**Kick-off: heavy six-axis robot arm**

Our customers in car plants, foundries and precast works want to lift whole vehicle bodies, castings and blocks with one floor-mounted six-axis arm instead of a crane and two people. We will sell about 100 a year through system integrators. It is a premium product: price matters less than uptime, but not so little that we can gold-plate it.

**Performance**
- Payload 1200 kg, with its centre of mass up to 1.25 m from the wrist centre. That is 14.7 kN m about each of the first two wrist axes. The last one must take 4.9 kN m.
- Reach 3734 mm from the base's turning axis to the wrist centre.
- Speeds: base 45°/s, shoulder and elbow axes 30°/s, wrist axes 50, 50 and 70°/s.
- Base rotation of at least 300° in total.
- Repeatability within ±0.25 mm.
- The arm must hold its full load when power fails.

**Installation**
- Mass no more than 9.5 t, for our customers' floors and cranes.
- Eight M24 floor anchors, at ±548/±432 and ±432/±548 mm from the turning axis.
- Tool face: 400 h8 pilot, 200 H7 bore, sixteen M16 threads and two 12 H7 dowel holes on a 315 mm circle.
- Our existing cabinet: 400 to 480 V three-phase, 30 kVA, up to eight servo amplifiers.
- A 24 V tool cable and two air lines must reach the elbow.

**Environment and service**
- Three shifts, in dust, spatter and washdown: IP54 overall, IP67 for forearm and wrist.
- A motor or its cable must be replaceable without taking the arm apart.

We have machining centres, lathes, gear cutting, sheet metal, welding, moulding, paint and assembly. Foundries, forges, heat treaters, grinders and the usual catalogue suppliers are within reach.

---

**What 1200 kg does at each axis**

The payload weighs 11.8 kN. With its centre 1.25 m beyond the wrist and the arm stretched out, it loads the elbow with 11.8 × 2.79 = 33 kN m and the shoulder with 11.8 × 4.48 = 53 kN m, before the arm's own weight. The wrist needs 14.7, 14.7 and 4.9 kN m, plus about 0.6 on the first two for its own weight. The base axis lifts nothing, but must start and stop a very large inertia.

**Keeping the elbow drive off the elbow**

The obvious arm has its elbow motors and reducer at the elbow. They weigh about 336 kg, and at 1.7 m they add 5.6 kN m to a shoulder that already carries the whole 53.

I choose a parallelogram instead. One shoulder drive turns the lower arm. The other turns an 800 mm crank, which moves the forearm through a 1700 mm link. The forearm's moment then goes through the crank to the turret, and the lower-arm drive feels the payload only at the arm's own length: 11.8 × 1.7 = 20 kN m. With all castings included, I estimate 58 kN m for the lower arm (J2) and 33 for the crank (J3). Weights on the crank's tail help the second drive.

The two reducers face each other across the turret. A toroidal roller bearing, 180 × 280 × 74, carries the arm's left side on the crank. It floats along its axis, so each reducer alone locates its own link.

**How far the elbow may open**

The wrist centre lies 1500 mm along the forearm and 350 above its pivot. Fully straight, the arm would reach 500 + 1700 + 1540 = 3740 mm. But the link's lever is 800 × sin(elbow angle), which vanishes when lower arm and forearm line up. At 160° it is 274 mm, and the payload alone puts 120 kN into the link. The reach there is 3734 mm. The last 6 mm would take 167° and about 180 kN, so the controller stops at 160° and buffers stand one degree behind.

**Two motors a side, and a spring**

The cabinet has eight amplifiers, so I use eight equal servo motors: 53 N m steady, 130 N m for seconds, 3500 rpm. At 30°/s a total ratio of 600 needs 3000 rpm. One motor would give 53 × 600 × 0.8 = 25 kN m, which is too little. Two on one wheel give 50.9.

That still falls short of 58, so a balancer helps J2. A counterweight giving 14 kN m at 0.8 m would weigh 1.8 t and push the robot past 9.5 t. Three nested springs in a closed can do it instead. They give 76 N/mm together. With the arm level they pull 51 kN at a lever of 0.275 m, or 14 kN m. J2 then holds 44 kN m.

**Turning and stopping the whole arm**

One motor turns J1 through 3.4:1 gears and a hollow 117:1 reducer: 16.9 kN m steady, 41.4 at peak. At full load and reach the arm carries an estimated 15 kJ at 45°/s, so peak torque brings it to speed in about 0.9 s, if the cabinet can give 41 kW at the end. It is rated for 30 kVA, so unless it bears that peak, the controller must start J1 more slowly.

A rubber buffer 59 mm across and 90 long would have to take 61 J in each cubic centimetre, which is too much. A steel cup of that size, 50 mm inside, folds at about 370 kN over 55 mm and takes 370 × 0.055 = 20 kJ. With the rotor and the motor's torque a hit brings 17.5 kJ, so a crush test must confirm the folding force. The cup must be replaced after a full hit.

**A wrist driven from behind the elbow**

Motors at the wrist would put 84 kg at the forearm's tip for J5 and J6 alone, and their cables would have to follow ±360° of roll. I put all three wrist motors behind the elbow. Three nested shafts (95 mm and 70 mm tubes and a 30 mm bar) run down the forearm. Mitre gears turn the corner inside the wrist.

Total ratios are 420, 415 and 295. They give 17.8, 17.6 and 6.8 kN m steady, against 15.3, 15.3 and 4.9 needed. The J6 motor is limited to what its keys and mitres bear.

The forearm is a tube 296 mm outside with a 22 mm wall. Near its root the payload's 27.6 kN m gives 23 MPa, so stiffness and castability set the wall. The J5 reducer is held by 28 M12 screws (28 × 55 kN × 0.15 × 0.14 m = 32 kN m by friction) and four coiled pins (4 × 63 kN × 0.138 m = 35). The drive's peak is 37.

**Iron for a hundred arms**

At 100 a year, ductile iron poured in printed sand moulds suits the base, turret, arms and housings. There are no patterns to pay for, no draft is needed, and cores make hollow boxes with walls of about 20 to 45 mm. Welded boxes would need many formed plates, and stress relief before boring. Only the fitting faces are milled. The two counterweights are cast steel, because our foundry can't pour iron that thick.

Pins and shafts are 42CrMo4. Most are turned; the nested shafts are too long for our lathe and are cut from bar and tube. The shafts' seats are ground. Gears are 16MnCr5, hobbed and case-hardened; an outside grinder finishes the flanks. Flat covers, caps and brackets are laser-cut, and bent where needed. Reducers, motors, bearings, mitre gears, seals and buffers are bought. A spring maker supplies the balancer springs.

**Cables up the middle**

The harness enters a box at the back of the base, runs under the J1 reducer and rises through a sleeve in its bore. J1 twists only the 1.1 m between box and clamp, about 150° per metre. The wrist's cables, the tool cable and two air hoses climb inside the lower arm to the elbow.

Each motor's power lead ends in a module 40 mm across its corners; the encoder leads share one for each branch. With bushes and grommets out, the narrowest hole is 56 mm, so finished leads can be drawn in from their motors.

**Building and servicing it**

Base, J1 reducer, table and turret go together first. Lower arm, crank and link are joined on the floor with both shoulder reducers, and lowered between the turret's cheeks. Motor plates and motors follow from outside. A press closes the balancer, and a jack holds its rod out while it is pinned in. Then come elbow, shafts, gear case and forearm. The wrist is built on a bench; shims set its mitre gears. Gear chambers are greased through ports from outside.

**Check against the brief**

- **Payload and wrist moments:** met on steady torque, with 44 of 50.9 kN m used at J2, 33 of 50.9 at J3, and the wrist figures above. The tilting load on the reducers' main bearings is to be worked out against their makers' ratings, and then tested.
- **Reach:** met at 3734 mm.
- **Speeds:** met by the ratios on a 480 V supply, since every motor stays within 3500 rpm, though J4's has none to spare; missed in the heaviest lifts. On 400 V the wrist axes run slower, because their motors generate 425 V at 3500 rpm. With each arm for a 400 V site we therefore supply an autotransformer to 480 V, which stands ahead of the cabinet and is rated for that cabinet's full power, at extra cost; it isn't in the model yet. Lifting full load at 30°/s and full reach takes 14.4 kW from each J2 motor, whose mean is limited to 5.5 kW, so such moves may fill about 38% of the time. J4 or J5 at full moment takes 16.7 kW, which allows 33%. J2 alone asks for 29 kW before losses, and J2 with J3 for about 50, from a 30 kVA cabinet, so the controller slows such moves to what the cabinet can give. This is a question for the buyer: are slower full-load lifts acceptable, or should a cabinet for more than 50 kW replace the existing one?
- **Base rotation:** met, 330°.
- **Repeatability:** to be tested. Play in the J1 input gears is 0.4 mm at a 127.5 mm radius; divided by 117, it is 0.10 mm at the wrist. The reducers' own play comes on top, and 0.25 mm at full reach is only 0.23 arc minutes, so their makers' figures must be added up before release.
- **Holding without power:** met. Two 70 N m brakes hold 84 kN m at J2 and at J3. The wrist brakes hold 29, 29 and 21 kN m.
- **Mass:** met on the calculated 8.6 t against 9.5; the first arm is to be weighed, as cast walls vary.
- **Anchors and tool face:** met as given.
- **Cabinet:** eight amplifiers used; its power limits fast moves at full load, as above.
- **Tool cable and air:** met, at a bracket on the elbow.
- **IP54 and IP67:** to be tested. O-rings and lip seals are in place.
- **Three shifts:** not shown. The life of reducers, bearings, gears and balancer springs must be worked out for that duty.
- **Motor and cable change:** to be tested on the first build. Motors unbolt with four screws, but a wrist axis must then be propped, since its only brake leaves with the motor. The service manual has the load set down, and tool and wrist propped, before the motor is unbolted.
- **Price:** not costed.

One trade-off: the elbow's limits couple the ranges of J2 and J3. J4, J5 and J6 have software limits but no stop buffers. That stays open: the tilt housing is cut clear of the neck only to 121°, so J5 needs stops or a safety-rated limit.

**Open points**

The model that follows doesn't yet include these:
- Cabinet power: the buyer's answer holds it up.
- The autotransformer for 400 V sites.
- Stops or a safety-rated limit for J5.

design.py (build123d, millimetres) builds the pieces and their assembly, and ends with product, the parts list, where each made piece names the folder of its shop programs. Its other words: bodies: what moves as one, the first standing still; joins: how the copies of a body hold; joints: a tree, each at 0 in the pose drawn; loops: pins that close a linkage; couples: gears, screws, belts and cables; springs: their two ends; cables: drawn only; order: each copy with the way it comes from, and how far; show: about six seconds of the product at work; stands: false if it is held, hung or bolted down; mounted: what a wall, door or bench holds; yearly: how many are made in a year; spec: the ratings, loads, sizes and flows of such a product; drives: what moves each axis; tools: tool points with their payload. Part 1 of 5:

FILE: design.py
"""Six-axis parallel-link robot for a 1200 kg payload, 3734 mm reach.

The robot faces -x and +y is its right. Castings are drawn in the frame of their link; turned pieces along z.
A casting's function takes the machining stock s: 0 gives the finished faces.
"""

import functools
import math
from collections import namedtuple

from build123d import *


# ---- Axes
J2_X, J2_Z = -500, 1300
ARM_L, CRANK_L = 1700, 800
FORE_L, FORE_UP, FLANGE_L = 1500, 350, 445
LEAN, RISE = 22, 13
ELBOW_OPEN = 160  # the largest angle between the arms

# ---- Base and J1
BASE_HALF, BASE_CUT, SOLE_T, BASE_H, BASE_WALL = 600, 157, 50, 305, 38
BASE_R_LOW, BASE_R_TOP, RIB_T = 568, 528, 50
BASE_PAD_W, BASE_PAD_H, BASE_PAD_OUT = 340, 180, 588
REAR_X, REAR_HALF, REAR_H = 570, 330, 290
ANCHOR_A, ANCHOR_B, ANCHOR_D, ANCHOR_SPOT, SPOT_DEEP = 548, 432, 25, 38, 5
LEDGE_Z, LEDGE_T, J1_PILOT, J1_CASE_D, J1_LOW, J1_FLANGE_T = 215, 45, 800, 940, 100, 50  # J1 reducer
J1_OUT_D, J1_WELL_D, J1_WELL_Z, J1_HUB_D, J1_SPIGOT, SPIGOT_H = 760, 430, 276, 150, 452, 8
TABLE_Z, TABLE_TOP, TABLE_D, TABLE_RIM_Z, TABLE_STEP_D, FLOOR_BORE = 325, 380, 1180, 368, 1116, 770
SLEEVE_D, SLEEVE_BORE, SLEEVE_LOW, LINER_BORE, LINER_T = 110, 96, 160, 86, 8
DOG_X, DOG_W, DOG_TOP, TAB_X, TAB_T = -668, 80, 388, -800, 8
BOX_HALF, BOX_DEEP, BOX_Z, BOX_H, BOX_T, BOX_LIP = 410, 115, 150, 180, 3, 30
HARNESS_Z, HARNESS_D = 130, 102
# One degree past each end of J1 the table's dog meets a steel cup on a solid lug of the base. The cup folds at about 370 kN over 55 mm, takes 20 kJ and is then renewed.
# With 1200 kg at full reach and top speed the robot brings 15 kJ, and 17.5 with its rotor and the motor's torque
STOP_X, STOP_Z, STOP_LOW, STOP_TOP, STOP_HEAD, STOP_TURN, STOP_FACE = 636, 358, 245, 302, 392, 11, 97
STOP_CUP_D, STOP_CUP_BORE, STOP_CUP_L, STOP_CUP_FLOOR, PLINTH_HALF, PLINTH_TOP = 59, 50, 90, 6, 62, 314

# ---- Turret and shoulder drives; u is the distance from the middle plane
TURRET_R, TURRET_FOOT_D, FLOOR_Z, WAIST_Z, LIP_Z, LIP_X, TURRET_WALL = 575, 1100, 425, 470, 820, -700, 36
CHEEK_IN, CHEEK_OUT, CHEEK_FACE, CHEEK_WALL, CHEEK_R, CHEEK_PAD_R, CHEEK_BORE = 508, 634, 640, 44, 408, 432, 590
SIDE_PADS, SIDE_PAD_Z, GROMMET_AT, GROMMET_D = (-520, -130), 845, {1: (-300, 885), -1: (-95, 975)}, 56
PLATE_D, PLATE_SEAT, PLATE_RING_D, PLATE_RING, PLATE_HUB_D, MOTOR_U = 724, 660, 584, 684, 440, 692
PLATE_ROOM_D, PLATE_WALL_U, CARRIER_U, CARRIER_PILOT = 476, 660, 498, 476
HUB_IN, HUB_OUT, HUB_D, CUP_U, CUP_D = 385, 435, 760, 345, 510
CASE_U, CASE_D, CASE_PILOT, CUP_FLOOR, CARRIER_D = 495, 724, 450, 370, 564  # shoulder reducer
DRIVE_SHAFT_D, DRIVE_SHAFT_END, DRIVE_HUB_L, END_FLOAT = 60, 412, 76, 2

# ---- Lower arm: outlines as (x, z, corner radius) and (y, z, corner radius)
ARM_LEFT, ARM_RIGHT, ARM_HUB_Y, ARM_WALL, ARM_EDGE = -595, 355, -250, 25, 26
FORK_LEFT, FORK_RIGHT, EAR_LEFT_D, EAR_RIGHT_D, EAR_LAND = -502, 262, 570, 480, 5
ARM_SIDE = [(-290, -110, 110), (-290, 75, 30), (-492, 535, 200), (-495, 1050, 60), (-205, 1740), (150, 1740), (105, 1200, 400), (92, 880, 400),
            (72, 560, 300), (120, -110, 60)]
ARM_FRONT = [(ARM_HUB_Y, -300), (ARM_HUB_Y, 500, 220), (ARM_LEFT, 830, 160), (ARM_LEFT, 1900), (ARM_RIGHT, 1900), (ARM_RIGHT - 10, 540, 500),
             (410, 200, 300), (410, -300)]
FORK_FLOOR = [(-600, 1370), (-230, 1370, 80), (-46, 1312, 80), (104, 930), (400, 930), (400, 2200), (-600, 2200)]
PORT_AT, PORT_D, SLOT_Z, SLOT_YS = (-232, 1055), 195, 1328, (-545, 305)
STUB_BEARING = (180, 280, 74)  # between crank and arm: its rollers slide along the axis, so each reducer alone locates its own link
ELBOW_BEARING, ELBOW_SEAT, ELBOW_SPIGOT, ELBOW_PLAY = (200, 310, 70), 84, 15, 5
SHIM_T = 1  # under each trunnion, chosen at assembly to line the lever up with the crank and to preload the elbow's bearings, whose grease is renewed under the caps
CAP_T = 6

# ---- Crank, weights and link
LINK_Y, LINK_T, LINK_EYE_R, LINK_WALL, LINK_BOW_OUT, LINK_BOW_IN = -376, 100, 115, 20, 405, 135
FORK_HALF, FORK_GAP, PLATE_OUT, PLATE_IN, WEIGHT_PAD = 108, 55, 118, 73, 3  # from the link's middle plane
PIN_BEARING, PIN_D, PIN_CAP_D, PIN_CAP_T = (90, 140, 70), 100, 215, 15
CRANK_SIDE = [(235, -275), (272, -310), (420, -265, 200), (965, -275, 20), (1330, 45), (1400, 63), (1400, 355), (1300, 350), (885, 240, 100), (850, 185),
              (700, 185), (560, 140, 150), (330, 255), (285, 222)]
OUTER_WEIGHT = (965, 1210, 1410, -707, 63, 366)  # nose, shoulder, tail, side, bottom, top
INNER_WEIGHT = (1050, 1600, 1790, -70, 90, 445)

# ---- Balancer
TRUNNION_X, TRUNNION_Z, CAN_Y, EYE_R = 290, 1285, 300, 295
CAN_D, CAN_BORE, CAN_FRONT, CAN_REAR, CAN_BOSS, CAN_PORT = 450, 404, -265, 640, 248, 110
LUG_GAP, LUG_L, TRUNNION_D, TRUNNION_HEAD, BUSH_D, BUSH_L = 251, 89, 60, 126, 70, 30
LUG_WALL, TIE_TOP = 50, 1000  # the inner lug, and the wall that ties it to the cheek
LID_T, ROD_D, ROD_L, ROD_BUSH, EYE_D, EYE_W, EYE_NECK, EYE_SOCKET = 30, 60, 950, (76, 150, 24), 210, 80, 165, 70
EYE_BEARING, EYE_DOWEL = (90, 160, 48), (25, 120)  # the bearing aligns itself, and the can floats sideways on its pins
GUIDE_SEAT, GUIDE_D, GUIDE_BORE, GUIDE_END, TAIL_BUSH_L = 100, 108, 66, 370, 60  # a tube in the lid guides the rod in two bushes, 335 apart; the plate is 32 short of it when the arm meets its buffers
SPRING_PLATE_D, SPRING_PLATE_T, SPRING_STEP, ROD_SEAT = 390, 50, 6, 8  # lid and plate have a step inside each spring
# Together 76 N/mm: 24 kN with the arm upright and 54 kN at the end of J2, where the wires see 650 to 690 MPa and 60 of travel is left before they are solid.
# The middle one is wound left-hand. The spring maker grinds, shot-peens and presets them, which are no steps of this shop
SPRINGS = {"outer": (396, 34, 8.5, 1170), "middle": (310, 28, 10.25, 1110), "inner": (240, 22, 13, 1035)}  # outside, wire, active coils, free length

# ---- Elbow and forearm, x from the elbow axis
BARREL_D, BARREL_BORE, LEVER_R, LEVER_ROOT = 340, 270, 110, 150
FLANGE_BACK_X = -74  # the barrel's core leaves the gear flange solid up to here, round its lowest threads
MOTOR_X, ROOM_X, SPLIT_X, ROOM_D, GEAR_FLANGE_R, GEAR_FLANGE_T, LOBE_TOP = -30, -60, -120, 440, 290, 30, 350
GEAR_CASE_X, GEAR_CASE_FLOOR, ROOT_D, ROOT_T, TUBE_D, TUBE_WALL, FORE_PILOT = -293, -218, 452, 42, 296, 22, 240
FORE_TIP, TIP_T, RING_D, RING_T, J4_BODY_D, J4_FACE = -985, 40, 504, 45, 430, -1085
GEAR_XS = {"J6": -92, "J5": -132, "J4": -172}
MOTOR_ANGLES = {"J4": 90, "J5": -15, "J6": 195}
J4_SHAFT, J5_SHAFT, J6_SHAFT = (95, 75), (70, 37), (30, 0)  # outside, bore
SMALL_BEARING, J5_BEARING, J4_BEARING = (30, 72, 19), (70, 110, 20), (140, 190, 24)  # 6306, 6014 or NU 1014, and 61928
NEEDLE_BEARING, PIVOT_BEARING = (30, 47, 25), (130, 180, 30)  # NKIB 5906 and NCF 2926
# The J5 and J6 shafts are located at their mitres: the J5 shaft by the bevel bearing, which stands between its mitre and a circlip, and the J6 shaft by the needle bearing in it.
# At the elbow the three wheels run on each other's roller bearings, which let these two shafts float; the J4 shaft is located there by its ball bearing
REAR_BOSS_X, J4_BOSS_X, WHEEL_FLOAT = -72, -200, 3
CIRCLIP_FLOOR, CIRCLIP_GROOVE, CIRCLIP_T = 67, 2.65, 2.5  # DIN 471 for 70
SNAP_RING_FLOOR, SNAP_RING_W, BEVEL_NOSE = 112.3, 4.5, 8  # a flat snap ring SB 110 in the bevel sleeve's nose holds that bearing's outer ring against its shoulder
SHAFT_SEATS = {"J6": (-137, -57), "J5": (-203, -143), "J4": (-295, -233)}  # where each shaft is pressed into its wheel, up to a lip

# ---- Wrist, from its centre
WRIST_FLANGE_D, WRIST_FLANGE_T, WRIST_PILOT, NECK_D, NECK_ROOT_D, WRIST_BORE = 452, 35, 200, 204, 252, 168
WRIST_LAND_D, WRIST_ROOM_Y = 390, -82
WRIST_LEFT, DISC_D, DISC_IN, DISC_OUT = -168, 340, 65, 105
J5_BODY_D, J5_RING_D, TILT_RING_IN, TILT_RING_OUT, J5_FLANGE_T, ROUND_COVER_Y = 356, 456, 130, 175, 30, 266
OVAL_R, OVAL_END, OVAL_HALF, OVAL_IN, OVAL_FLOOR, OVAL_RIM, OVAL_T = 148, -312, 122, -178, -199, -238, 8
GASKET_T, GASKET_GAP = 1.5, 1.2  # as cut and as squeezed
COUNTER_X, NOSE_X, NOSE_HALF, NOSE_T, J6_PILOT = -195, -255, 176, 40, 110
J6_FLANGE_T, DRUM_D, DRUM_SEAM, DRUM_STEP, DRUM_WAIST, J6_FACE = 35, 350, 72, 108, 324, -401
CARTRIDGE_IN, CARTRIDGE_COLLAR, CARTRIDGE_D, CARTRIDGE_HEAD, CARTRIDGE_LIP, SPUR_Y = 77, 4, 90, 130, 188, -219
PIVOT_BOSS_D, PIVOT_BOSS_Y, COUNTER_FLANGE_Y = 214, -151, -186
# A shim lies under each cartridge, under the bevel sleeve and behind the J6 shaft's mitre. Before the wrist goes on, the last two are chosen with a depth gauge
# from the J4 face to the mitres' backs, so that all mounting distances hold to 0.05
MESH_SHIM = 0.5
TOOL_RIM_D, TOOL_RIM_T, TOOL_RIM_EDGE, TOOL_PILOT, TOOL_BORE, TOOL_PCD = 426, 28, 5, 400, 200, 315  # tool face: 400 h8, 200 H7, 16 x M16 and 2 x 12 H7 on 315

# ---- Motors and gears
MOTOR_W, MOTOR_FLANGE_T, MOTOR_SPIGOT, MOTOR_PCD, MOTOR_SHAFT_D, MOTOR_SHAFT_L, MOTOR_COLLAR = 174, 18, 114.3, 200, 35, 79, 10  # 174 servo flange
STATOR_L, BRAKE_END, ENCODER_END, ENCODER_TIP, POWER_AT, SIGNAL_AT = 215, 278, 316, 340, 70, 296
MODULE, BACKLASH, PINION_W, GEAR_W, SPUR_Z, SPUR_W = 3, 0.2, 36, 30, 65, 26
# Pinion and wheel. The wrist's wheels step in size, so that each pinion passes those behind its own
TEETH = {"J1": (25, 85), "J2": (25, 60), "J3": (25, 60), "J4": (22, 88), "J5": (27, 83), "J6": (32, 78)}
WHEEL_GAP, SHOULDER_GAP = (MODULE * sum(TEETH[j]) / 2 for j in ("J1", "J2"))
PINION_ENDS, PINION_WASHER = {"Motor": 80, "J6": 80, "J5": 120, "J4": 160}, (10.5, 45, 10)  # where the teeth end, from the motor's face
# The long pinions of J4 and J5 run on into needle bearings in the gear case, which leave 0.8 and 1.2 kN on the motors' shafts at peak torque
LONG_PINIONS, PINION_BEARING, PINION_BOSS_X, PINION_TAIL = ("J5", "J4"), (55, 68, 25), -203, 197
SMALL_MITRE, LARGE_MITRE = (4, 20, 16, 77), (5, 30, 24, 125)  # module, teeth, face, mounting distance
Key = namedtuple("Key", "wide high long deep")  # DIN 6885, and its low form for the hollow shafts; under 85 MPa on the flanks at peak torque
SMALL_KEY, MOTOR_KEY, LONG_KEY = Key(8, 7, 40, 4), Key(10, 8, 56, 5), Key(18, 11, 70, 7)
LARGE_KEY, WIDE_KEY, J1_KEY = Key(20, 8, 56, 5.4), Key(25, 9, 56, 6.2), Key(36, 12, 28, 8.3)
RATIOS = {"J1": 117, "J2": 250, "J3": 250, "J4": 105, "J5": 135, "J6": 121}  # of the reducers
PRESS, GRIP, TIGHT = 0.08, 0.04, 0.015  # over size on a shaft's diameter: a bush or sleeve, a gear's ground seat, a bearing's ground seat
SNUG, SLIP, RUN, WIDE_SLIP = 0.03, 0.06, 0.1, 0.2  # under size: a seat that is clamped or set-screwed, a pilot, a journal in a bush, a wide milled pilot
GRINDING = 0.2  # on the diameter of a seat as turned
EDGE_BREAK = 0.4  # the programs cut it on the machined rims and hole mouths that a hand meets
# Small flat pieces are tumbled. Thin sheet that is too long for the tumbler is brushed before painting, which is no step of this shop
# Each pair of dowels is a round pin and a diamond pin, which takes up the scatter in their distance: 0.26 for the large one, 0.17 for the small
LARGE_DOWEL, SMALL_DOWEL, DISC_DOWEL, DIAMOND_LAND = (20, 45, 22), (12, 40, 20), (20, 60, 22), 2  # diameter, length, and how deep it is pressed in
PINION_SEAT_D, REAR_SEAT_D = PINION_BEARING[1] + SNUG, J5_BEARING[1] + SNUG  # the standing rings of these floating bearings are bonded in with retaining compound
J4_SEAT_D = J4_BEARING[1] + SNUG  # so is this one: the gear case slides over it, and no press force passes through its balls

# ---- Seals and harness
CORD, GROOVE_W, GROOVE_DEEP = 4, 5.4, 3.1  # the O-rings between fixed faces are squeezed 22% and fill three quarters of their grooves
O_RINGS = {"J1": 480, "Shoulder": 490, "Gear case": 460, "Root": 280, "J4 case": 400, "J4 carrier": 240, "J5 carrier": 210, "J5 case": 380, "J6": 130}  # bores
LIP_SEALS = {"J4": (130, 160, 12), "J5": (90, 120, 12), "J6": (30, 40, 7), "Pivot": (140, 170, 12)}  # round each nested shaft, and at the left of J5
HARNESS_PLATE, BRACKET_AT, BRACKET_Z, BRACKET_LIP = (65, 160), (125, 0), 185, (125, 80)  # half sizes; the elbow's bracket: its hole, its pads, its lip's place and height
FITTING_D, SOCKET_HALF, SOCKET_CUT, SOCKET_HOLES = 20, (21.5, 70), (17.5, 56), (16, 65)  # M20 bulkhead fittings; size 24B housings: flange, cut-out, holes 32 x 130
MODULE_HALF, MODULE_BACK = (15, 13), 22  # four modules clip into each housing
CLAMP_Z, CLAMP_WEB, CLAMP_FOOT, CLAMP_T, CLAMP_R = 620, 90, 165, 6, 8  # the bracket that grips the harness over the J1 sleeve
TRAY_FROM, TRAY_TO, TRAY_HALF, TRAY_EDGE, TRAY_Z = -60, 376, 83, 116, 6  # the tray that carries it under the J1 reducer
CLIP_BORE, CLIP_T, CLIP_REACH, CLIP_U, CLIP_ZS = 40, 3, 34, 558, {1: (730,), -1: (730, 860)}  # P-clips inside the cheeks, under the grommets

# ISO metric threads: pitch, clearance hole. All socket screws are of class 12.9, torqued and set with thread locker.
THREADS = {4: (0.7, 4.5), 6: (1, 6.6), 8: (1.25, 9), 10: (1.5, 11), 12: (1.75, 13.5), 16: (2, 17.5), 20: (2.5, 22)}
COUNTERBORE_16 = 26
SPOT_FACES, SPOT = {8: 15, 12: 20, 16: COUNTERBORE_16, 20: 33}, 2  # under each head that bears on a cast face: diameters, and their depth
CUT, KEEP = Mode.SUBTRACT, Mode.INTERSECT


# ======================================================================== Features

def plane(axis, h=0):
    """The plane across an axis at h. Its sketch coordinates are (y, z), (x, z) or (x, y)."""
    return {"X": Plane.YZ.offset(h), "Y": Plane.XZ.offset(-h), "Z": Plane.XY.offset(h)}[axis]


def facing(way, h=0, at=(0, 0)):
    """A place on the plane across an axis at h, whose z looks along way, such as "-Y"."""
    sign, axis = (1 if way[0] == "+" else -1), way[1]
    normal = Vector(*(sign * (axis == a) for a in "XYZ"))
    return Plane(plane(axis, h).from_local_coords(at), plane(axis).x_dir, normal).location


def polar(r, angle, about=(0, 0)):
    return (about[0] + r * math.cos(math.radians(angle)), about[1] + r * math.sin(math.radians(angle)))


def evenly(count, start=0):
    return [start + 360 * k / count for k in range(count)]


def circle_of(place, r, angles):
    return [place * Pos(*polar(r, a)) for a in angles]


def chamfered(points):
    """Corners (u, v, -c) become chamfers of that size."""
    out = []
    for k, p in enumerate(points):
        if len(p) == 3 and p[2] < 0:
            out += [tuple(a - (b - a) * p[2] / math.dist(p[:2], q[:2]) for a, b in zip(p[:2], q)) for q in (points[k - 1], points[(k + 1) % len(points)])]
        else:
            out.append(p)
    return out


def outline(points):
    """A face from corners (u, v), (u, v, radius) or (u, v, -chamfer)."""
    points = chamfered(points)
    corners, ends = [Vector(*p[:2]) for p in points], []
    for k, p in enumerate(points):
        here = corners[k]
        if len(p) < 3 or not p[2]:
            ends.append([here])
            continue
        a, b = (corners[k - 1] - here).normalized(), (corners[(k + 1) % len(points)] - here).normalized()
        half = math.acos(a.dot(b)) / 2
        ends.append([here + a * (p[2] / math.tan(half)), here + (a + b).normalized() * (p[2] / math.sin(half) - p[2]), here + b * (p[2] / math.tan(half))])
    edges = [Edge.make_three_point_arc(*e) for e in ends if len(e) == 3]
    edges += [Edge.make_line(e[-1], f[0]) for e, f in zip(ends, ends[1:] + ends[:1]) if (e[-1] - f[0]).length > 1e-6]
    return Face(Wire(edges))


def oblong(u0, u1, v0, v1, r=0):
    return outline([(u0, v0, r), (u1, v0, r), (u1, v1, r), (u0, v1, r)])


def octagon(half, cut, r=0):
    a = half - cut
    return outline([(u, v, r) for u, v in [(half, -a), (half, a), (a, half), (-a, half), (-half, a), (-half, -a), (-a, -half), (a, -half)]])


def disc(d, at=(0, 0)):
    return Face(Wire.make_circle(d / 2)).moved(Pos(*at))


def inset(face, by):
    return Face(face.outer_wire().offset_2d(-by))


def prism(axis, face, a, b, edge=0):
    """The face drawn out along an axis from a to b; edge rounds both rims."""
    way = Vector(*(axis == n for n in "XYZ"))
    solid = Solid.extrude(plane(axis, a) * face, way * (b - a))
    return solid.fillet(edge, [e for e in solid.edges() if abs((e @ 0 - e @ 1).dot(way)) < 1e-6]) if edge else solid


def slab(axis, face, a, b, mode=Mode.ADD, edge=0):
    if edge:
        add(prism(axis, face, a, b, edge), mode=mode)
    else:
        extrude(plane(axis, a) * face, amount=b - a, dir=[axis == n for n in "XYZ"], mode=mode)


def barrel(axis, d, a, b, at=(0, 0), mode=Mode.ADD, edge=0):
    slab(axis, disc(d, at), a, b, mode, edge)


def round_body(profile, place=Location()):
    """A solid of revolution about the place's z from corners (r, z) or (r, z, radius)."""
    return Solid.revolve(Plane.XZ * outline(profile), 360, Axis.Z).moved(place)


def turned(profile, place=Location(), mode=Mode.ADD):
    revolve((Plane.XZ * outline(profile)).moved(place), Axis.Z.located(place), mode=mode)


def seat(place, d, depth, s=0, through=False):
    """A bored seat with a lead-in; with stock, the cored hole that it is cut from."""
    r, low = d / 2 - s, -depth - (s + 1 if through else -s)
    turned([(0, low), (r, low), *([(r, s + 1)] if s else [(r, -1), (r + 1, 0), (r + 1, 1)]), (0, s + 1)], place, CUT)


def housing(bearing):
    """The diameter of the seat that a bearing's outer ring is pressed into: N7 for the narrow bearings, P7 for the wide roller bearings."""
    return bearing[1] - (0.015 if bearing[2] <= 30 else 0.06 if bearing[1] < 200 else 0.08)


def o_ring_groove(place, name):
    """The ring hugs the groove's inner wall, and so stays in it while the faces are brought together."""
    r = O_RINGS[name] / 2
    turned([(r, 1), (r, -GROOVE_DEEP), (r + GROOVE_W, -GROOVE_DEEP), (r + GROOVE_W, 1)], place, CUT)


def radial(frame, angle, r, z=0):
    """A place at r from a frame's z, that looks outward."""
    return frame * Rot(0, 0, angle) * Pos(r, 0, z) * Rot(0, 90, 0)


Hole = namedtuple("Hole", "place d depth tap thread ream flat", defaults=(0, 0, 0, False))


def tapped(places, m, thread):
    """Holes with a thread of that depth, drilled two and a half pitches deeper."""
    pitch = THREADS[m][0]
    return [Hole(p, round(m - pitch - 0.01, 1) + 0.1 * (m == 8), thread + math.ceil(2.5 * pitch), m, thread) for p in places]


def dowel_holes(places, d, depth, ahead=False):
    """Reamed holes behind the places, or ahead of them in the mating piece."""
    return [Hole(p * Rot(180 * ahead, 0, 0), d - (0.5 if d > 12 else 0.2), depth, ream=d) for p in places]


def ports(places, depth):
    """Grease ways, tapped at their mouths for a plug or nipple. A plug tightens on the thread's end, and can't pass the way behind it."""
    return [h._replace(depth=depth) for h in tapped(places, 10, 12)]


def spot_faces(places, d, above):
    """Flat seats at the places, sunk from so far above them."""
    return [Hole(p * Pos(0, 0, above), d, above, flat=True) for p in places]


def drill(holes):
    """Cuts holes as their drills and taps leave them."""
    tools = []
    for h in holes:
        r, top = h.d / 2, 0.5
        wide, deep = (h.tap, h.thread) if h.tap else (h.ream, h.depth)
        mouth = [(wide / 2, top), (wide / 2, -deep), (r, -deep)] if wide else [(r, top)]
        tools.append(round_body([(0, top), *mouth, (r, -h.depth), (0, -h.depth - 0.6 * r * (not h.flat))], h.place))
    for flat in (True, False):
        if batch := [tool for tool, h in zip(tools, holes) if h.flat == flat]:
            add(batch, mode=CUT, clean=False)


class Screws(namedtuple("Screws", "m length grip places")):
    """Socket screws whose heads bear at places, and whose threads take hold grip further down."""

    def at(self, depth):
        return [p * Pos(0, 0, -depth) for p in self.places]

    def moved(self, place):
        return self._replace(places=[place * p for p in self.places])

    def clearance(self, start=0, end=None):
        return [Hole(p, THREADS[self.m][1], (end or self.grip) - start + 1) for p in self.at(start)]

    def clearance_from_below(self):
        return [Hole(p * Rot(180, 0, 0), THREADS[self.m][1], self.grip + 2 * SPOT) for p in self.at(self.grip)]

    def seats(self, above=2 * SPOT):
        return spot_faces(self.places, SPOT_FACES[self.m], above)

    def taps(self, thread=None):
        return tapped(self.at(self.grip), self.m, thread or math.ceil(self.length - self.grip) + math.ceil(2 * THREADS[self.m][0]))


def threads_of(holes):
    return [{"male": False, "d": h.tap, "pitch": THREADS[h.tap][0], "from": list(h.place.position), "to": list((h.place * Pos(0, 0, -h.thread)).position)}
            for h in holes if h.tap]


# ======================================================================== Frames

SHOULDER = Pos(J2_X, 0, J2_Z)
ARM, CRANK = SHOULDER * Rot(0, LEAN, 0), SHOULDER * Rot(0, RISE, 0)
FORE = ARM * Pos(0, 0, ARM_L) * Rot(0, RISE - LEAN, 0)
LINK = CRANK * Pos(CRANK_L, LINK_Y, 0) * Rot(0, LEAN - RISE, 0)
WRIST = FORE * Pos(-FORE_L, 0, FORE_UP)
RIGHT, LEFT = facing("+Y"), facing("-Y")  # z is u
AXIS_AT, ELBOW_AT, J2_AT, TRUNNION_AT = (0, FORE_UP), (0, ARM_L), (J2_X, J2_Z), (TRUNNION_X, TRUNNION_Z)
EYE_POINT, TRUNNION_POINT = (ARM * Pos(EYE_R, CAN_Y, 0)).position, Vector(TRUNNION_X, CAN_Y, TRUNNION_Z)
EYE_X = -(TRUNNION_POINT - EYE_POINT).length
CAN = Plane(TRUNNION_POINT, TRUNNION_POINT - EYE_POINT, (TRUNNION_POINT - EYE_POINT).cross(Vector(0, 1, 0))).location
ROD_START = EYE_X + EYE_NECK - EYE_SOCKET
J1_MOTOR = facing("+Z", TABLE_TOP, (0, WHEEL_GAP)) * Rot(0, 0, 180)
SHOULDER_MOTORS = [Pos(x, 0, MOTOR_U) for x in (-SHOULDER_GAP, SHOULDER_GAP)]
WRIST_MOTORS = {j: facing("+X", MOTOR_X, polar(WHEEL_GAP, a, AXIS_AT)) * Rot(0, 0, 90 if j == "J4" else 180) for j, a in MOTOR_ANGLES.items()}
PIN_OUT, PIN_IN = LINK_Y - FORK_HALF, LINK_Y + FORK_HALF
WRIST_FACE = J4_FACE + FORE_L
ARM_ENDS = {"left": facing("-Y", ARM_LEFT - EAR_LAND, ELBOW_AT), "right": facing("+Y", ARM_RIGHT + EAR_LAND, ELBOW_AT)}
BARREL_ENDS = {"left": facing("-Y", FORK_LEFT + ELBOW_PLAY), "right": facing("+Y", FORK_RIGHT - ELBOW_PLAY)}
TRUNNION_L = FORK_LEFT + ELBOW_PLAY - ARM_LEFT + EAR_LAND - 2  # from the barrel's end to the trunnion's outer face


# ======================================================================== Screw patterns, each in the frame of its link

def motor_screws(*motors):
    return Screws(12, 30, MOTOR_FLANGE_T, [p for m in motors for p in circle_of(m * Pos(0, 0, MOTOR_FLANGE_T), MOTOR_PCD / 2, evenly(4, 45))])


J1_CASE_SCREWS = Screws(20, 80, J1_FLANGE_T, circle_of(Pos(0, 0, LEDGE_Z + J1_FLANGE_T), 437, evenly(24, 7.5)))
TABLE_SCREWS = Screws(20, 90, TABLE_TOP - TABLE_Z, circle_of(Pos(0, 0, TABLE_TOP), 335, evenly(24, 7.5)))
TURRET_SCREWS = Screws(20, 75, FLOOR_Z - SPOT - TABLE_TOP, circle_of(Pos(0, 0, FLOOR_Z - SPOT), 470, [30, *range(75, 211, 15), 220, *range(240, 346, 15)]))  # each open to a straight driver
TAB_SCREWS = Screws(10, 25, TAB_T, [facing("-Z", TABLE_Z - TAB_T, (DOG_X + 30, y)) for y in (-22, 22)])
STOP_SEATS = [Rot(0, 0, k * STOP_TURN) * facing(way, -k * STOP_FACE, (STOP_X, STOP_Z)) for k, way in ((1, "+Y"), (-1, "-Y"))]
STOP_SCREW = Screws(10, 20, STOP_CUP_FLOOR, [Pos(0, 0, STOP_CUP_FLOOR)])
CHEEK_SCREWS = Screws(8, 16, 0, [facing("+Y", CHEEK_OUT, (x, 850)) for x in (-255, -220)])  # for the user's cable clip
BOX_SCREWS = Screws(10, 20, BOX_T, [facing("+X", REAR_X + BOX_T, (y, BOX_Z + z)) for y in (-285, 285) for z in (-55, 55)])
PANEL_X = REAR_X + BOX_DEEP + BOX_T
PANEL_SCREWS = Screws(6, 12, BOX_T, [facing("+X", PANEL_X, (y * (BOX_HALF - 20), BOX_Z + z)) for y in (-1, 1) for z in (-60, 60)])
EARTH_LUG, LUG_T = facing("+X", REAR_X + BOX_T, (150, BOX_Z - 50)) * Rot(0, 0, 180), 1.5  # on a bare spot of box and base
EARTH_SCREW = Screws(8, 20, BOX_T + LUG_T, [EARTH_LUG * Pos(0, 0, LUG_T)])
HARNESS_PLATES = [facing("-Z", ARM_SIDE[0][1], (-20, 3)), Pos(-135, -10, 1340) * Rot(0, math.degrees(math.atan(60 / 190)), 0)]  # over the arm's two slots
HARNESS_SCREWS = Screws(10, 20, BOX_T, [Pos(0, y, BOX_T) for y in (20 - HARNESS_PLATE[1], HARNESS_PLATE[1] - 20)])
BRACKET_FOOT = facing("+Z", BRACKET_Z, BRACKET_AT)
CLAMP = Rot(0, 0, -90)  # its foot lies to the left, where a straight driver reaches it
CLAMP_SCREWS = Screws(10, 20, CLAMP_T, [Pos(CLAMP_FOOT - 22, y, TABLE_TOP + CLAMP_T) for y in (-42, 42)])
TRAY_SCREWS = Screws(8, 16, BOX_T, [facing("-Z", J1_LOW - BOX_T, (x, k * (TRAY_EDGE - 13))) for x in (120, 340) for k in (-1, 1)])
CLIPS = [facing("-Y" if k > 0 else "+Y", k * CLIP_U, (GROMMET_AT[k][0] - CLIP_REACH, z)) for k, zs in CLIP_ZS.items() for z in zs]
CLIP_SCREWS = Screws(8, 16, CLIP_T, [p * Pos(0, 0, CLIP_T) for p in CLIPS])
PLATE_SCREWS = Screws(20, 55, PLATE_SEAT - CHEEK_FACE, circle_of(Pos(0, 0, PLATE_SEAT), 330, evenly(24)))
CARRIER_SCREWS = Screws(20, 220, PLATE_RING - CARRIER_U, circle_of(Pos(0, 0, PLATE_RING), 263, evenly(30)))
CASE_SINK = 18
CASE_SCREWS = Screws(16, 75, CASE_U - CASE_SINK - HUB_OUT, [p for r, a in ((308, 0), (342, 6)) for p in circle_of(Pos(0, 0, CASE_U - CASE_SINK), r, evenly(30, a))])
ARM_SCREWS = CASE_SCREWS._replace(places=[p for p in CASE_SCREWS.places if math.dist(tuple(p.position)[:2], (EYE_R, 0)) > 100])
ELBOW_CAP_SCREWS = {side: Screws(8, 20, CAP_T, circle_of(Pos(0, 0, CAP_T), d / 2 - 16, evenly(6))) for side, d in (("left", EAR_LEFT_D), ("right", EAR_RIGHT_D))}
TRUNNION_SINK = 18
ELBOW_SCREWS = Screws(16, 130, TRUNNION_L + ELBOW_SPIGOT - TRUNNION_SINK, circle_of(Pos(0, 0, TRUNNION_L - TRUNNION_SINK), 75, evenly(8)))
PIN_CAP_SCREWS = Screws(8, 30, PIN_CAP_T, circle_of(Pos(0, 0, PIN_CAP_T), 96, evenly(12)))
PIN_CAP = facing("-Y", PIN_OUT, (CRANK_L, 0))
WEIGHT_OUT, WEIGHT_IN, WEIGHT_POCKET = LINK_Y - PLATE_OUT - WEIGHT_PAD, LINK_Y + PLATE_OUT + WEIGHT_PAD, INNER_WEIGHT[3] - 55
# The outer weight's screws are driven through holes in the crank's inner plate, and the inner weight's from its own pocket
OUTER_WEIGHT_SCREWS = Screws(20, 80, PLATE_OUT - PLATE_IN + WEIGHT_PAD - SPOT, [facing("+Y", LINK_Y - PLATE_IN - SPOT, (x, z)) for x in (1230, 1345) for z in (140, 290)])
INNER_WEIGHT_SCREWS = Screws(20, 160, WEIGHT_POCKET - SPOT - WEIGHT_IN, [facing("+Y", WEIGHT_POCKET - SPOT, p) for p in ((1222, 215), (1287, 180), (1352, 215), (1287, 295))])
WEIGHT_DOWELS = {side: [facing(way, y, (1287, z)) for z in (125, 238)] for side, way, y in (("outer", "-Y", WEIGHT_OUT), ("inner", "+Y", WEIGHT_IN))}
LUGS = [facing("+Y", CAN_Y + LUG_GAP + LUG_L, TRUNNION_AT), facing("-Y", CAN_Y - LUG_GAP - LUG_L, TRUNNION_AT)]
LUG_SCREWS = Screws(10, 25, 10, circle_of(Pos(0, 0, 10), 48, evenly(6)))
LID_SCREWS = Screws(16, 55, LID_T, circle_of(facing("-X", CAN_FRONT - LID_T), 226, evenly(12, 15)))
PORT_SCREWS = Screws(8, 20, CAP_T, circle_of(facing("+X", CAN_REAR + CAP_T), 70, evenly(4, 45)))
BUSH_FACE = -LID_T - ROD_BUSH[2]
BUSH_SCREWS = Screws(8, 40, ROD_BUSH[2], circle_of(facing("-Z", BUSH_FACE), 64, evenly(4, 45)))
EYE_PIN_X, EYE_BLOCK = EYE_NECK - EYE_SOCKET / 2, EYE_DOWEL[1] / 2 + 0.5
KEEPER, KEEPER_SEAT = (8.4, 24, 2), Pos(EYE_PIN_X - 20, 0, EYE_BLOCK)  # a wide washer laps over the rod's dowel
KEEPER_SCREW = Screws(8, 16, KEEPER[2], [KEEPER_SEAT * Pos(0, 0, KEEPER[2])])
ROD_SCREWS = Screws(16, 70, SPRING_PLATE_T - SPOT - ROD_SEAT, circle_of(Pos(0, 0, SPRING_PLATE_T - SPOT), 17, evenly(3)))
GEAR_CASE_SCREWS = Screws(16, 55, GEAR_FLANGE_T - SPOT, [facing("-X", SPLIT_X - GEAR_FLANGE_T + SPOT, p) for p in
                          [*(polar(265, a, AXIS_AT) for a in (27, 50, 130, 153, *(180 + 22.5 * k for k in range(9)))), *((y, FORE_UP + 318) for y in (-80, 0, 80))]])
# At 103 kN a screw, the root stays shut at its screws up to twice the rated 37 kN m
ROOT_SCREWS = Screws(16, 65, ROOT_T - SPOT, circle_of(facing("-X", GEAR_CASE_X - ROOT_T + SPOT, AXIS_AT), 204, evenly(20)))
ROOT_DOWELS = circle_of(facing("-X", GEAR_CASE_X, AXIS_AT), 204, (81, 261))
RING_SCREWS = Screws(16, 70, RING_T, circle_of(facing("-X", FORE_TIP - RING_T, AXIS_AT), 232, evenly(24, 7.5)))
WRIST_SCREWS = Screws(16, 60, WRIST_FLANGE_T - SPOT, circle_of(facing("-X", WRIST_FACE - WRIST_FLANGE_T + SPOT), 160, [a + 10.5 * k for a in (48, 132, 228, 312) for k in range(-3, 4)]))
BEVEL_SCREWS = Screws(8, 25, 10, circle_of(facing("-X", WRIST_FACE - 18), 74, evenly(6)))
COUNTER_AXIS, CARTRIDGE_TOP, CARTRIDGE_SINK = facing("-Y", 0, (COUNTER_X, 0)), CARTRIDGE_COLLAR - OVAL_FLOOR, 9
CARTRIDGE_SCREWS, COUNTER_SCREWS = (Screws(8, length, CARTRIDGE_TOP - CARTRIDGE_SINK + y, circle_of(Pos(0, 0, CARTRIDGE_TOP - CARTRIDGE_SINK), 54, evenly(6, 30)))
                                    for length, y in ((40, WRIST_LEFT), (25, COUNTER_FLANGE_Y)))
# The front cluster is split in two, so that its screws pass the tilting housing's bridge
DISC_SCREWS = Screws(12, 60, DISC_OUT - DISC_IN - SPOT, [p for a in (78, 132, 228, 282) for r, ks in ((128, (-9.5, 0, 9.5)), (149, (-12, -4, 4, 12)))
                                                  for p in circle_of(facing("-Y", DISC_IN + SPOT), r, [a + k for k in ks])])
ROUND_SEAT = 246
# Its pilot alone centres the J5 reducer's carrier on the wrist body. These four dowels are coiled spring pins in drilled holes (H12), which take up the scatter in their places.
# They are pressed in through the disc, past the tilting housing's bridge, while the screws are snug; then the screws are torqued
DISC_DOWELS = circle_of(facing("-Y", DISC_OUT), 138, (105, 155, 205, 255))  # with the screws' friction they hold 67 kN m, against J5's peak of 37
ROUND_SCREWS = Screws(16, 100, ROUND_SEAT - TILT_RING_OUT, circle_of(facing("+Y", ROUND_SEAT), 208, evenly(18, 10)))
OVAL_AT = [*(polar(132, a) for a in range(-90, 91, 30)), *((-60 * k, side * (132 - 5.5 * k)) for k in (1, 2, 3, 4) for side in (-1, 1)), *((-299, z) for z in (-42, 42))]
OVAL_SCREWS = Screws(8, 25, OVAL_T + GASKET_GAP, [facing("-Y", OVAL_RIM - GASKET_GAP - OVAL_T, p) for p in OVAL_AT])
DRUM_SCREWS = Screws(16, 60, J6_FLANGE_T, circle_of(facing("-X", NOSE_X - J6_FLANGE_T), 196, [a + k for a in evenly(4, 45) for k in (-8, 0, 8)]))
TOOL_T, TOOL_SINK, TOOL_SCREW_R = FLANGE_L + J6_FACE, 18, 126
TOOL_SCREWS = Screws(16, 50, TOOL_T - TOOL_SINK, circle_of(Pos(0, 0, TOOL_T - TOOL_SINK), TOOL_SCREW_R, evenly(12, 15)))
TOOL = facing("-X", J6_FACE)

# Stop buffers: on the turret's lip for J2 forward, on its horn for J2 backward, on its shelf for J3 down and on its rear pad for J3 up
BUFFER_H, SHELF_X, SHELF_Z, ARM_PAD_X, CRANK_PAD_Z, REAR_PAD_Z = 32, -400, 826, -425, 185, 495
J2_STOP, J3_STOP = SHOULDER * Rot(0, 61, 0), Rot(0, 131, 0)  # the lower arm one degree past its travel, and the turret as the crank sees it there
FRONT_SLOPE = math.degrees(math.atan2(ARM_SIDE[1][0] - ARM_SIDE[2][0], ARM_SIDE[2][1] - ARM_SIDE[1][1]))
FRONT_STOP = SHOULDER * Rot(0, -101, 0) * Pos(ARM_SIDE[1][0], 0, ARM_SIDE[1][1]) * Rot(0, -FRONT_SLOPE, 0)  # the arm's front wall one degree past its travel; z runs up that wall
LIP_BUFFER_Z, LIP_BUFFER_YS, LIP_BAND = 285, (33, 109, 185), -80
# One degree past the elbow's open end, pads under both plates of its lever meet four buffers on the floor of the arm's fork. The link then has two degrees left
STRIKER = Pos(0, LINK_Y, -LEVER_ROOT - 2) * Rot(0, -math.degrees(math.atan2(LEVER_ROOT - LEVER_R + 4, CRANK_L + LEVER_R)), 0)
OPEN_STOP, STRIKER_XS, STRIKER_Y = Pos(0, 0, ARM_L) * Rot(0, ELBOW_OPEN + 1 - 90, 0) * STRIKER, (560, 630), 80
INNER_LUG_Y, HORN_FACE, HORN_ZS = CAN_Y - LUG_GAP - LUG_L + 6, 81 + BUFFER_H, (640, 710)
TURRET_BUFFERS = [*(FRONT_STOP * facing("+X", -BUFFER_H, (y, LIP_BUFFER_Z)) for y in LIP_BUFFER_YS), *(facing("-X", SHELF_X, (y, SHELF_Z)) for y in (-445, -375)),
                  facing("+Z", REAR_PAD_Z, polar(545, -55)), *(J2_STOP * facing("-X", HORN_FACE, (INNER_LUG_Y + LUG_WALL / 2, z)) for z in HORN_ZS)]
ARM_BUFFERS = [facing("-X", ARM_PAD_X, (y, z)) for y in (-33, 33) for z in (1083, 1147)]
FORK_BUFFERS = [OPEN_STOP * facing("+Z", -BUFFER_H, (x, k * STRIKER_Y)) for k in (-1, 1) for x in STRIKER_XS]
CRANK_BUFFERS = [facing("+Z", CRANK_PAD_Z, (775, LINK_Y + side * 92)) for side in (-1, 1)]
WEIGHT_BUFFERS = [facing("+Z", OUTER_WEIGHT[5], (x, -555)) for x in (1295, 1365)]

# Each gear chamber has a grease inlet and an outlet; a flush plug gives way to a nipple for greasing
PLATE_NIPPLE, PLATE_PLUG, COVER_NIPPLE = Pos(0, 130, MOTOR_U), Pos(0, -150, MOTOR_U), Pos(0, 0, ROUND_COVER_Y)
PLATE_JACKS = circle_of(Pos(0, 0, PLATE_SEAT), 330, (-112.5, -67.5))  # threads that jack the plate off; the rear one is plugged
BASE_NIPPLE, BASE_PAD_WALL = facing("-Y", -BASE_PAD_OUT, (20, 110)), 38
GREASE_UNIONS = [BASE_NIPPLE * facing("-Z", -BASE_PAD_WALL), facing("-Y", (WIDE_SLIP - J1_PILOT) / 2, (0, 125))]  # a tube leads on to the J1 reducer
TABLE_PLUG = Pos(-150, -70, TABLE_TOP)
FORE_AXIS = facing("+X", 0, AXIS_AT)
GEAR_CASE_PLUGS = [radial(FORE_AXIS, a, r, x) for a, r, x in ((-90, 239, -190), (0, 237, -204), (27, 233, -245))]
FOREARM_PLUG = radial(FORE_AXIS, 0, RING_D / 2, FORE_TIP + 26)  # drains the dry tube
J4_PLUGS = [radial(Location(), a, RING_D / 2, RING_T / 2) for a in (-90, 90)]  # in the reducer's case

LINK_PLUGS = [radial(facing("-Y", 0, at), a, LINK_EYE_R) for at, a in (((0, 0), -90), (ELBOW_AT, 90))]  # each feeds the gap between its two bearings
TRUNNION_NIPPLE, BUSH_NIPPLE = Pos(0, 0, LUG_SCREWS.grip), radial(Location(), 90, ROD_BUSH[1] / 2, -LID_T - 11)
WRIST_PLUGS = [radial(LEFT, a, NECK_D / 2 + 4) for a in (-90, 90)]
TILT_PLUGS = [*(radial(COUNTER_AXIS, a, 68, 55) for a in (-55, 55)), *(radial(LEFT, a, OVAL_R, -SPUR_Y) for a in (-75, 75))]


# ======================================================================== Base, table and turret

STOP_LUG = [(p * Pos(x, 0)).position for p, xs in zip(STOP_SEATS, ((-38, 72), (72, -38))) for x in xs]


@functools.cache
def base_casting(s=0):
    with BuildPart() as base:
        slab("Z", octagon(BASE_HALF, BASE_CUT, 25), -s, SOLE_T)
        turned([(0, 20), (BASE_R_LOW + 5, 20), (BASE_R_TOP, BASE_H, 12), (0, BASE_H)])
        rib = prism("Y", outline([(480, 20), (715, 20), (715, 58), (548, 290), (480, 290)]), -RIB_T / 2, RIB_T / 2, 8)
        add([rib.rotate(Axis.Z, a) for a in evenly(4, 45)])
        pad = prism("Z", oblong(480, BASE_PAD_OUT, -BASE_PAD_W / 2, BASE_PAD_W / 2, 14), 20, BASE_PAD_H, 10)
        add([pad.rotate(Axis.Z, a) for a in (90, 180, 270)])
        slab("Z", oblong(380, REAR_X, -REAR_HALF, REAR_HALF, 16), 20, REAR_H, edge=10)
        slab("Z", outline([(REAR_X - 90, -230), (STOP_X + 84, -110, 55), (STOP_X + 84, 110, 55), (REAR_X - 90, 230)]), STOP_LOW, STOP_TOP)
        slab("Z", outline([(p.X, p.Y, 3) for p in STOP_LUG]), STOP_TOP - 5, STOP_HEAD)
        slab("Z", oblong(STOP_X - 36, STOP_X + 80, -PLINTH_HALF, PLINTH_HALF, 10), STOP_TOP - 5, PLINTH_TOP)
        # Hollow, with the ledge that carries the J1 reducer
        inside, top = BASE_R_LOW - BASE_WALL, BASE_R_TOP - BASE_WALL
        turned([(0, -10), (inside + 8, -10), (inside - 18, LEDGE_Z - LEDGE_T, 25), (J1_PILOT / 2 - s, LEDGE_Z - LEDGE_T), (J1_PILOT / 2 - s, LEDGE_Z + s),
                (top, LEDGE_Z + s), (top, BASE_H + 1), (0, BASE_H + 1)], mode=CUT)
        seat(Pos(0, 0, LEDGE_Z), J1_PILOT, LEDGE_T, s, True)
        rear = oblong(380, REAR_X - 20, -REAR_HALF + 25, REAR_HALF - 25, 8)
        slab("Z", rear, -10, LEDGE_Z - 50, CUT)
        slab("Z", (rear - disc(2 * BASE_R_TOP - 10)).face(), 0, REAR_H - 30, CUT)
        for a in (90, 180, 270):
            add(prism("Z", oblong(480, BASE_PAD_OUT - BASE_PAD_WALL, -135, 135, 14), -10, BASE_PAD_H - 40).rotate(Axis.Z, a), mode=CUT)
        barrel("X", HARNESS_D, 500, 620, (0, HARNESS_Z), CUT)
    return base.part


ANCHORS = [Pos(i * a, j * b, SOLE_T - SPOT_DEEP) for i in (-1, 1) for j in (-1, 1) for a, b in ((ANCHOR_A, ANCHOR_B), (ANCHOR_B, ANCHOR_A))]
BASE_HOLES = [*J1_CASE_SCREWS.taps(LEDGE_T + 6), *BOX_SCREWS.taps(24), *EARTH_SCREW.taps(24), *tapped([BASE_NIPPLE], 10, BASE_PAD_WALL + 3),
              *(Hole(p, ANCHOR_D, SOLE_T) for p in ANCHORS), *(h for p in STOP_SEATS for h in STOP_SCREW.moved(p).taps()),
              *tapped([*(BASE_NIPPLE * Pos(x, 26) for x in (-125, 125)), *(radial(Location(), a, BASE_R_TOP + 7, 268) for a in (190, 268))], 10, 16)]


def make_base():
    with BuildPart() as base:
        add(base_casting())
        with Locations(*(p * Pos(0, 0, SPOT_DEEP) for p in ANCHORS)):  # floor face: eight M24 bolts on 38 spot faces
            Cylinder(ANCHOR_SPOT / 2, 2 * SPOT_DEEP, mode=CUT)
        drill(BASE_HOLES)
    return base.part


TABLE_ROOM_Z, TABLE_ROOM_D, TABLE_SEAT = 345, 434, SPIGOT_H + 2
TURRET_DOWELS = circle_of(Pos(0, 0, TABLE_TOP), 425, (112.5, 292.5))


@functools.cache
def table_casting(s=0):
    with BuildPart() as table:
        rim, step = TABLE_D / 2, TABLE_STEP_D / 2
        turned([(0, TABLE_ROOM_Z), (TABLE_ROOM_D / 2, TABLE_ROOM_Z), (TABLE_ROOM_D / 2, TABLE_Z - s), (J1_OUT_D / 2, TABLE_Z - s), (J1_OUT_D / 2, TABLE_Z + 8),
                (rim - 45, TABLE_Z + 8), (rim - 40, TABLE_Z), (rim, TABLE_Z, 8), (rim - 2, TABLE_RIM_Z, 8), (step, TABLE_RIM_Z), (step, TABLE_TOP + s), (0, TABLE_TOP + s)])
        slab("Z", outline([(-560, -DOG_W), (-560, DOG_W), (-603, DOG_W / 2 - 1), (-603, 1 - DOG_W / 2)]), TABLE_Z, TABLE_RIM_Z - 2)
        slab("Z", oblong(DOG_X, -581, -DOG_W / 2, DOG_W / 2, 3), TABLE_Z, DOG_TOP)
        seat(facing("-Z", TABLE_Z), J1_SPIGOT, TABLE_SEAT, s)
        seat(Pos(0, 0, TABLE_TOP), SLEEVE_D, TABLE_TOP - TABLE_ROOM_Z, s, True)
        seat(J1_MOTOR, MOTOR_SPIGOT, TABLE_TOP - TABLE_Z - TABLE_SEAT, s, True)
    return table.part


TABLE_HOLES = [*TABLE_SCREWS.clearance(), *TURRET_SCREWS.taps(), *motor_screws(J1_MOTOR).taps(), *TAB_SCREWS.taps(), *ports([TABLE_PLUG], 42),
               *dowel_holes(TURRET_DOWELS, LARGE_DOWEL[0], 25), *CLAMP_SCREWS.moved(CLAMP).taps()]


def make_table():
    with BuildPart() as table:
        add(table_casting())
        drill(TABLE_HOLES)
    return table.part


def turret_hull(less=0):
    """The bowl that rises from the round foot to the square lip."""
    r, side = TURRET_R - less, CHEEK_OUT - less
    foot = oblong(-r, r, -r, r, r - 4)
    lip = oblong(LIP_X + 1.15 * less, r, -side, side, 66 - less)
    return Solid.make_loft([(plane("Z", z) * f).outer_wire() for z, f in ((TABLE_TOP + 6, foot), (WAIST_Z, foot), (LIP_Z, lip))], ruled=True)


def cheek_outline(low=LIP_Z):
    front, rear = polar(CHEEK_R, 203, J2_AT), polar(CHEEK_R, 13, J2_AT)
    corners = [rear, (15, LIP_Z + 60), (15, low), (LIP_X, low), *([(LIP_X, LIP_Z)] if low < LIP_Z else []), front]
    edges = [Edge.make_line(a, b) for a, b in zip(corners, corners[1:])]
    return Face(Wire([*edges, Edge.make_three_point_arc(front, polar(CHEEK_R, 100, J2_AT), rear)]))


CHEEK_PADS = (82, 168, 32)  # middle angles of the pads round each shoulder ring
CHEEK_TOP = J2_Z + CHEEK_PAD_R - 8
SIDE_PAD = oblong(-68, 68, -72, 72, 10)
BOSS_X, BOSS_ZS = 35, (947, 1042)  # on the right, for the user's cable bracket
MARK_U, MARK_ANGLE = 560, 16  # the flat and the recess for each cheek's zero mark
MARK_BOSSES = [facing("+Y", CHEEK_OUT + 3, polar(388, 180 + MARK_ANGLE + a, J2_AT)) for a in (-3.5, 1.5)]


def cheek_pad(angle):
    corners = ((350, -15), (CHEEK_PAD_R - 8, -14), (CHEEK_PAD_R, -5), (CHEEK_PAD_R, 5), (CHEEK_PAD_R - 8, 14), (350, 15))
    return outline([(*polar(r, angle + a, J2_AT), 8) for r, a in corners])


@functools.cache
def turret_casting(s=0):
    with BuildPart() as turret:
        add(turret_hull())
        skin = turret_hull(14)
        dents = [prism("X", outline([(-140, 480, 25), (140, 480, 25), (300, 665, 25), (-300, 665, 25)]), -800, -400),
                 *(prism("Y", outline([(-390, 735, 15), (-190, 530, 25), (-30, 530, 25), (-30, 735, 15)]), 450 * k, 700 * k) for k in (-1, 1))]
        add([d - skin for d in dents], mode=CUT)
        room = turret_hull(TURRET_WALL + 6).moved(Pos(0, 0, 0.5)) & prism("Z", disc(2400), FLOOR_Z, LIP_Z + 1)
        add(room, mode=CUT)
        # The rear is cut down to a rim, lower on the left for the counterweight
        slab("Y", outline([(15, 900), (15, 560, 110), (200, REAR_PAD_Z, 100), (700, REAR_PAD_Z), (700, 900)]), -700, 0, CUT)
        slab("Y", outline([(105, 900), (105, 760, 200), (215, REAR_PAD_Z, 40), (700, REAR_PAD_Z), (700, 900)]), 0, 700, CUT)
        barrel("Z", TURRET_FOOT_D, TABLE_TOP - s, TABLE_TOP + 10)
        barrel("Z", FLOOR_BORE, TABLE_TOP - 10, FLOOR_Z + 1, mode=CUT)
        ramp = round_body([(CHEEK_R - 12, CHEEK_IN + 10), (CHEEK_PAD_R + 1, CHEEK_OUT - 37), (CHEEK_R - 12, CHEEK_OUT - 37)])  # on which each pad runs out into the rim
        for k in (-1, 1):
            shape = cheek_outline()
            cheek = prism("Y", shape, k * CHEEK_IN, k * CHEEK_OUT)
            cheek = cheek.fillet(22, [e for e in cheek.edges() if abs((e @ 0).Y - (e @ 1).Y) < 1e-6 and (e @ 0.5).Z > LIP_Z + 1])
            add(cheek - prism("Y", inset(cheek_outline(700), TURRET_WALL), k * (CHEEK_IN - 1), k * (CHEEK_OUT - CHEEK_WALL)))
            barrel("Y", PLATE_D + 12, k * (CHEEK_OUT - 10), k * (CHEEK_FACE + s), J2_AT)
            for a in CHEEK_PADS:
                slab("Y", cheek_pad(a), k * (CHEEK_OUT - 38), k * (CHEEK_FACE + s))
                add(prism("Y", cheek_pad(a), k * CHEEK_IN, k * (CHEEK_OUT - 38)) & ramp.moved(SHOULDER * facing("+Y" if k > 0 else "-Y")))
            for mark, deep in ((oblong(-75, 75, -45, 45), 2), (oblong(-12, 12, -36, 36, 11), 5)):
                add(prism("X", mark, -CHEEK_R - 5, deep - CHEEK_R).moved(SHOULDER * Rot(0, -MARK_ANGLE, 0) * Pos(0, k * MARK_U)), mode=CUT)
            for x in SIDE_PADS:
                slab("Y", SIDE_PAD.moved(Pos(x, SIDE_PAD_Z)), k * (CHEEK_OUT - 30), k * (CHEEK_FACE + s))
            barrel("Y", GROMMET_D, k * 540, k * 700, GROMMET_AT[k], CUT)
        # The lip is a band that leans like the arm's front at its stop, and is blended into both cheeks
        slab("Y", outline([(LIP_X + 50, LIP_Z - 60), (LIP_X + 2, LIP_Z), (LIP_X - 26, LIP_Z + 52), (LIP_X + 4, LIP_Z + 68), (LIP_X + 72, LIP_Z - 23, 8), (LIP_X + 62, LIP_Z - 60)]),
             -CHEEK_IN - 20, CHEEK_IN + 20)
        add(prism("Z", oblong(LIP_BAND, 200, -CHEEK_IN - 0.5, CHEEK_IN + 0.5, 80), 180, 300).moved(FRONT_STOP), mode=CUT)
        turned([(0, 330), (510, 330), (510, CHEEK_IN - 24, 20), (475, CHEEK_IN - 2), (0, CHEEK_IN - 2)], SHOULDER * LEFT, CUT)  # room for the crank's dog
        barrel("Z", 2400, CHEEK_TOP, J2_Z + CHEEK_PAD_R + 1, mode=CUT)  # flats on which it stands for milling
        # Lugs for the balancer, and the wall that ties them together
        lug = [(TRUNNION_X + 78, TRUNNION_Z - 40, 60), (TRUNNION_X + 78, TRUNNION_Z + 74, 72)]
        slab("Y", outline([(-110, 1100), (5, 800), (105, 800), (110, 860, 100), *lug, (-120, TRUNNION_Z + 85)]), CHEEK_OUT - CHEEK_WALL - 2, CHEEK_OUT - 2)
        horn = [(J2_STOP * Pos(x, 0, z)).position for x, z in ((HORN_FACE + 2, HORN_ZS[1] + 70), (HORN_FACE + 2, HORN_ZS[0] - 70))]
        blade = [(390, 400), (560, 400), (TRUNNION_X + 150, TRUNNION_Z - 150, 300), (TRUNNION_X + 70, TRUNNION_Z + 110, 200), *((p.X, p.Z, 20) for p in horn),
                 (TRUNNION_X - 120, TRUNNION_Z - 60, 200), (TRUNNION_X - 90, 800, 300)]
        slab("Y", outline(blade), INNER_LUG_Y, INNER_LUG_Y + LUG_WALL, edge=10)
        flare = outline([(-22, 402), (LUG_WALL + 75, 402), (LUG_WALL + 75, 495), (LUG_WALL - 12, 800), (12, 800), (-22, 495)]).moved(Pos(INNER_LUG_Y, 0))
        add(prism("X", flare, 400, 600) & prism("Y", outline([(405, 400), (556, 400), (490, 805), (405, 805)]), -100, 200))
        add(prism("X", oblong(INNER_LUG_Y - 8, INNER_LUG_Y + LUG_WALL + 8, HORN_ZS[0] - 36, HORN_ZS[1] + 36, 25), HORN_FACE, HORN_FACE + 35).moved(J2_STOP))
        tie = prism("Z", outline([(75, 598), (400, -10), (445, 10), (110, 612)]), 400, TIE_TOP)
        add(tie & (turret_hull(8) + prism("Z", oblong(0, 600, -20, CHEEK_OUT - 8), LIP_Z - 10, TIE_TOP)))
        core = outline([(14, 370), (LUG_WALL + 39, 370), (LUG_WALL + 39, 495), (LUG_WALL - 2, 680, 6), (28, 680, 6), (14, 495)]).moved(Pos(INNER_LUG_Y, 0))
        add(prism("X", core, 400, 600) & prism("Y", outline([(440, 370), (525, 370), (474, 690), (440, 690)]), -100, 200), mode=CUT)
        for place in LUGS:
            turned([(0, s), (TRUNNION_HEAD / 2 + 3, s), (TRUNNION_HEAD / 2 + 3, -LUG_L + 20), (TRUNNION_HEAD / 2 - 10, -LUG_L), (0, -LUG_L)], place)
            seat(place, TRUNNION_D, LUG_L, s, True)
        for k in "+-":
            seat(facing(k + "Y", int(k + "1") * CHEEK_FACE, J2_AT), CHEEK_BORE, CHEEK_WALL + 6, s, True)
        # Pads for the stop buffers
        left, right = LIP_BUFFER_YS[0] - 38, LIP_BUFFER_YS[-1] + 38
        gusset = outline([(-BUFFER_H, LIP_BUFFER_Z - 38, 6), (-BUFFER_H, LIP_BUFFER_Z + 38, 6), (-175, 282), (LIP_BAND - 6, 222)])
        add((prism("Y", gusset, -200, 400) & prism("Z", outline([(0, left + 6), (0, right - 6), (-200, right + 34), (-200, left - 34)]), 0, 400)).moved(FRONT_STOP))
        slab("Y", outline([(LIP_X + 100, 772), (LIP_X - 10, 788, 12), (LIP_X + 100, 700)]), left + 20, right - 20, CUT)  # cored from behind to an even wall
        shelf = prism("X", outline([(-610, 760), (-580, 660), (-500, 660), (-335, 778, 10), (-335, SHELF_Z + 32, 10), (-610, SHELF_Z + 32)]), SHELF_X, SHELF_X + 70)
        add(shelf & prism("Y", outline([(SHELF_X, 600), (SHELF_X + 70, 600), (SHELF_X + 70, SHELF_Z - 20), (SHELF_X + 10, SHELF_Z + 22), (SHELF_X, SHELF_Z + 22)]), -700, 0))
        add([round_body([(0, 0), (20, 0, -1.5), (20, -14), (0, -14)], facing("+Y", CHEEK_OUT + 4, (BOSS_X, z))) for z in BOSS_ZS])
        barrel("Z", 56, FLOOR_Z - 10, REAR_PAD_Z, polar(545, -55))
        add([round_body([(0, 0), (10, 0, -1), (12, -12), (0, -12)], p) for p in MARK_BOSSES])
        add([round_body([(0, 0), (13, 0, -1), (18, -42), (0, -42)], p) for p in CLIPS])
    return turret.part
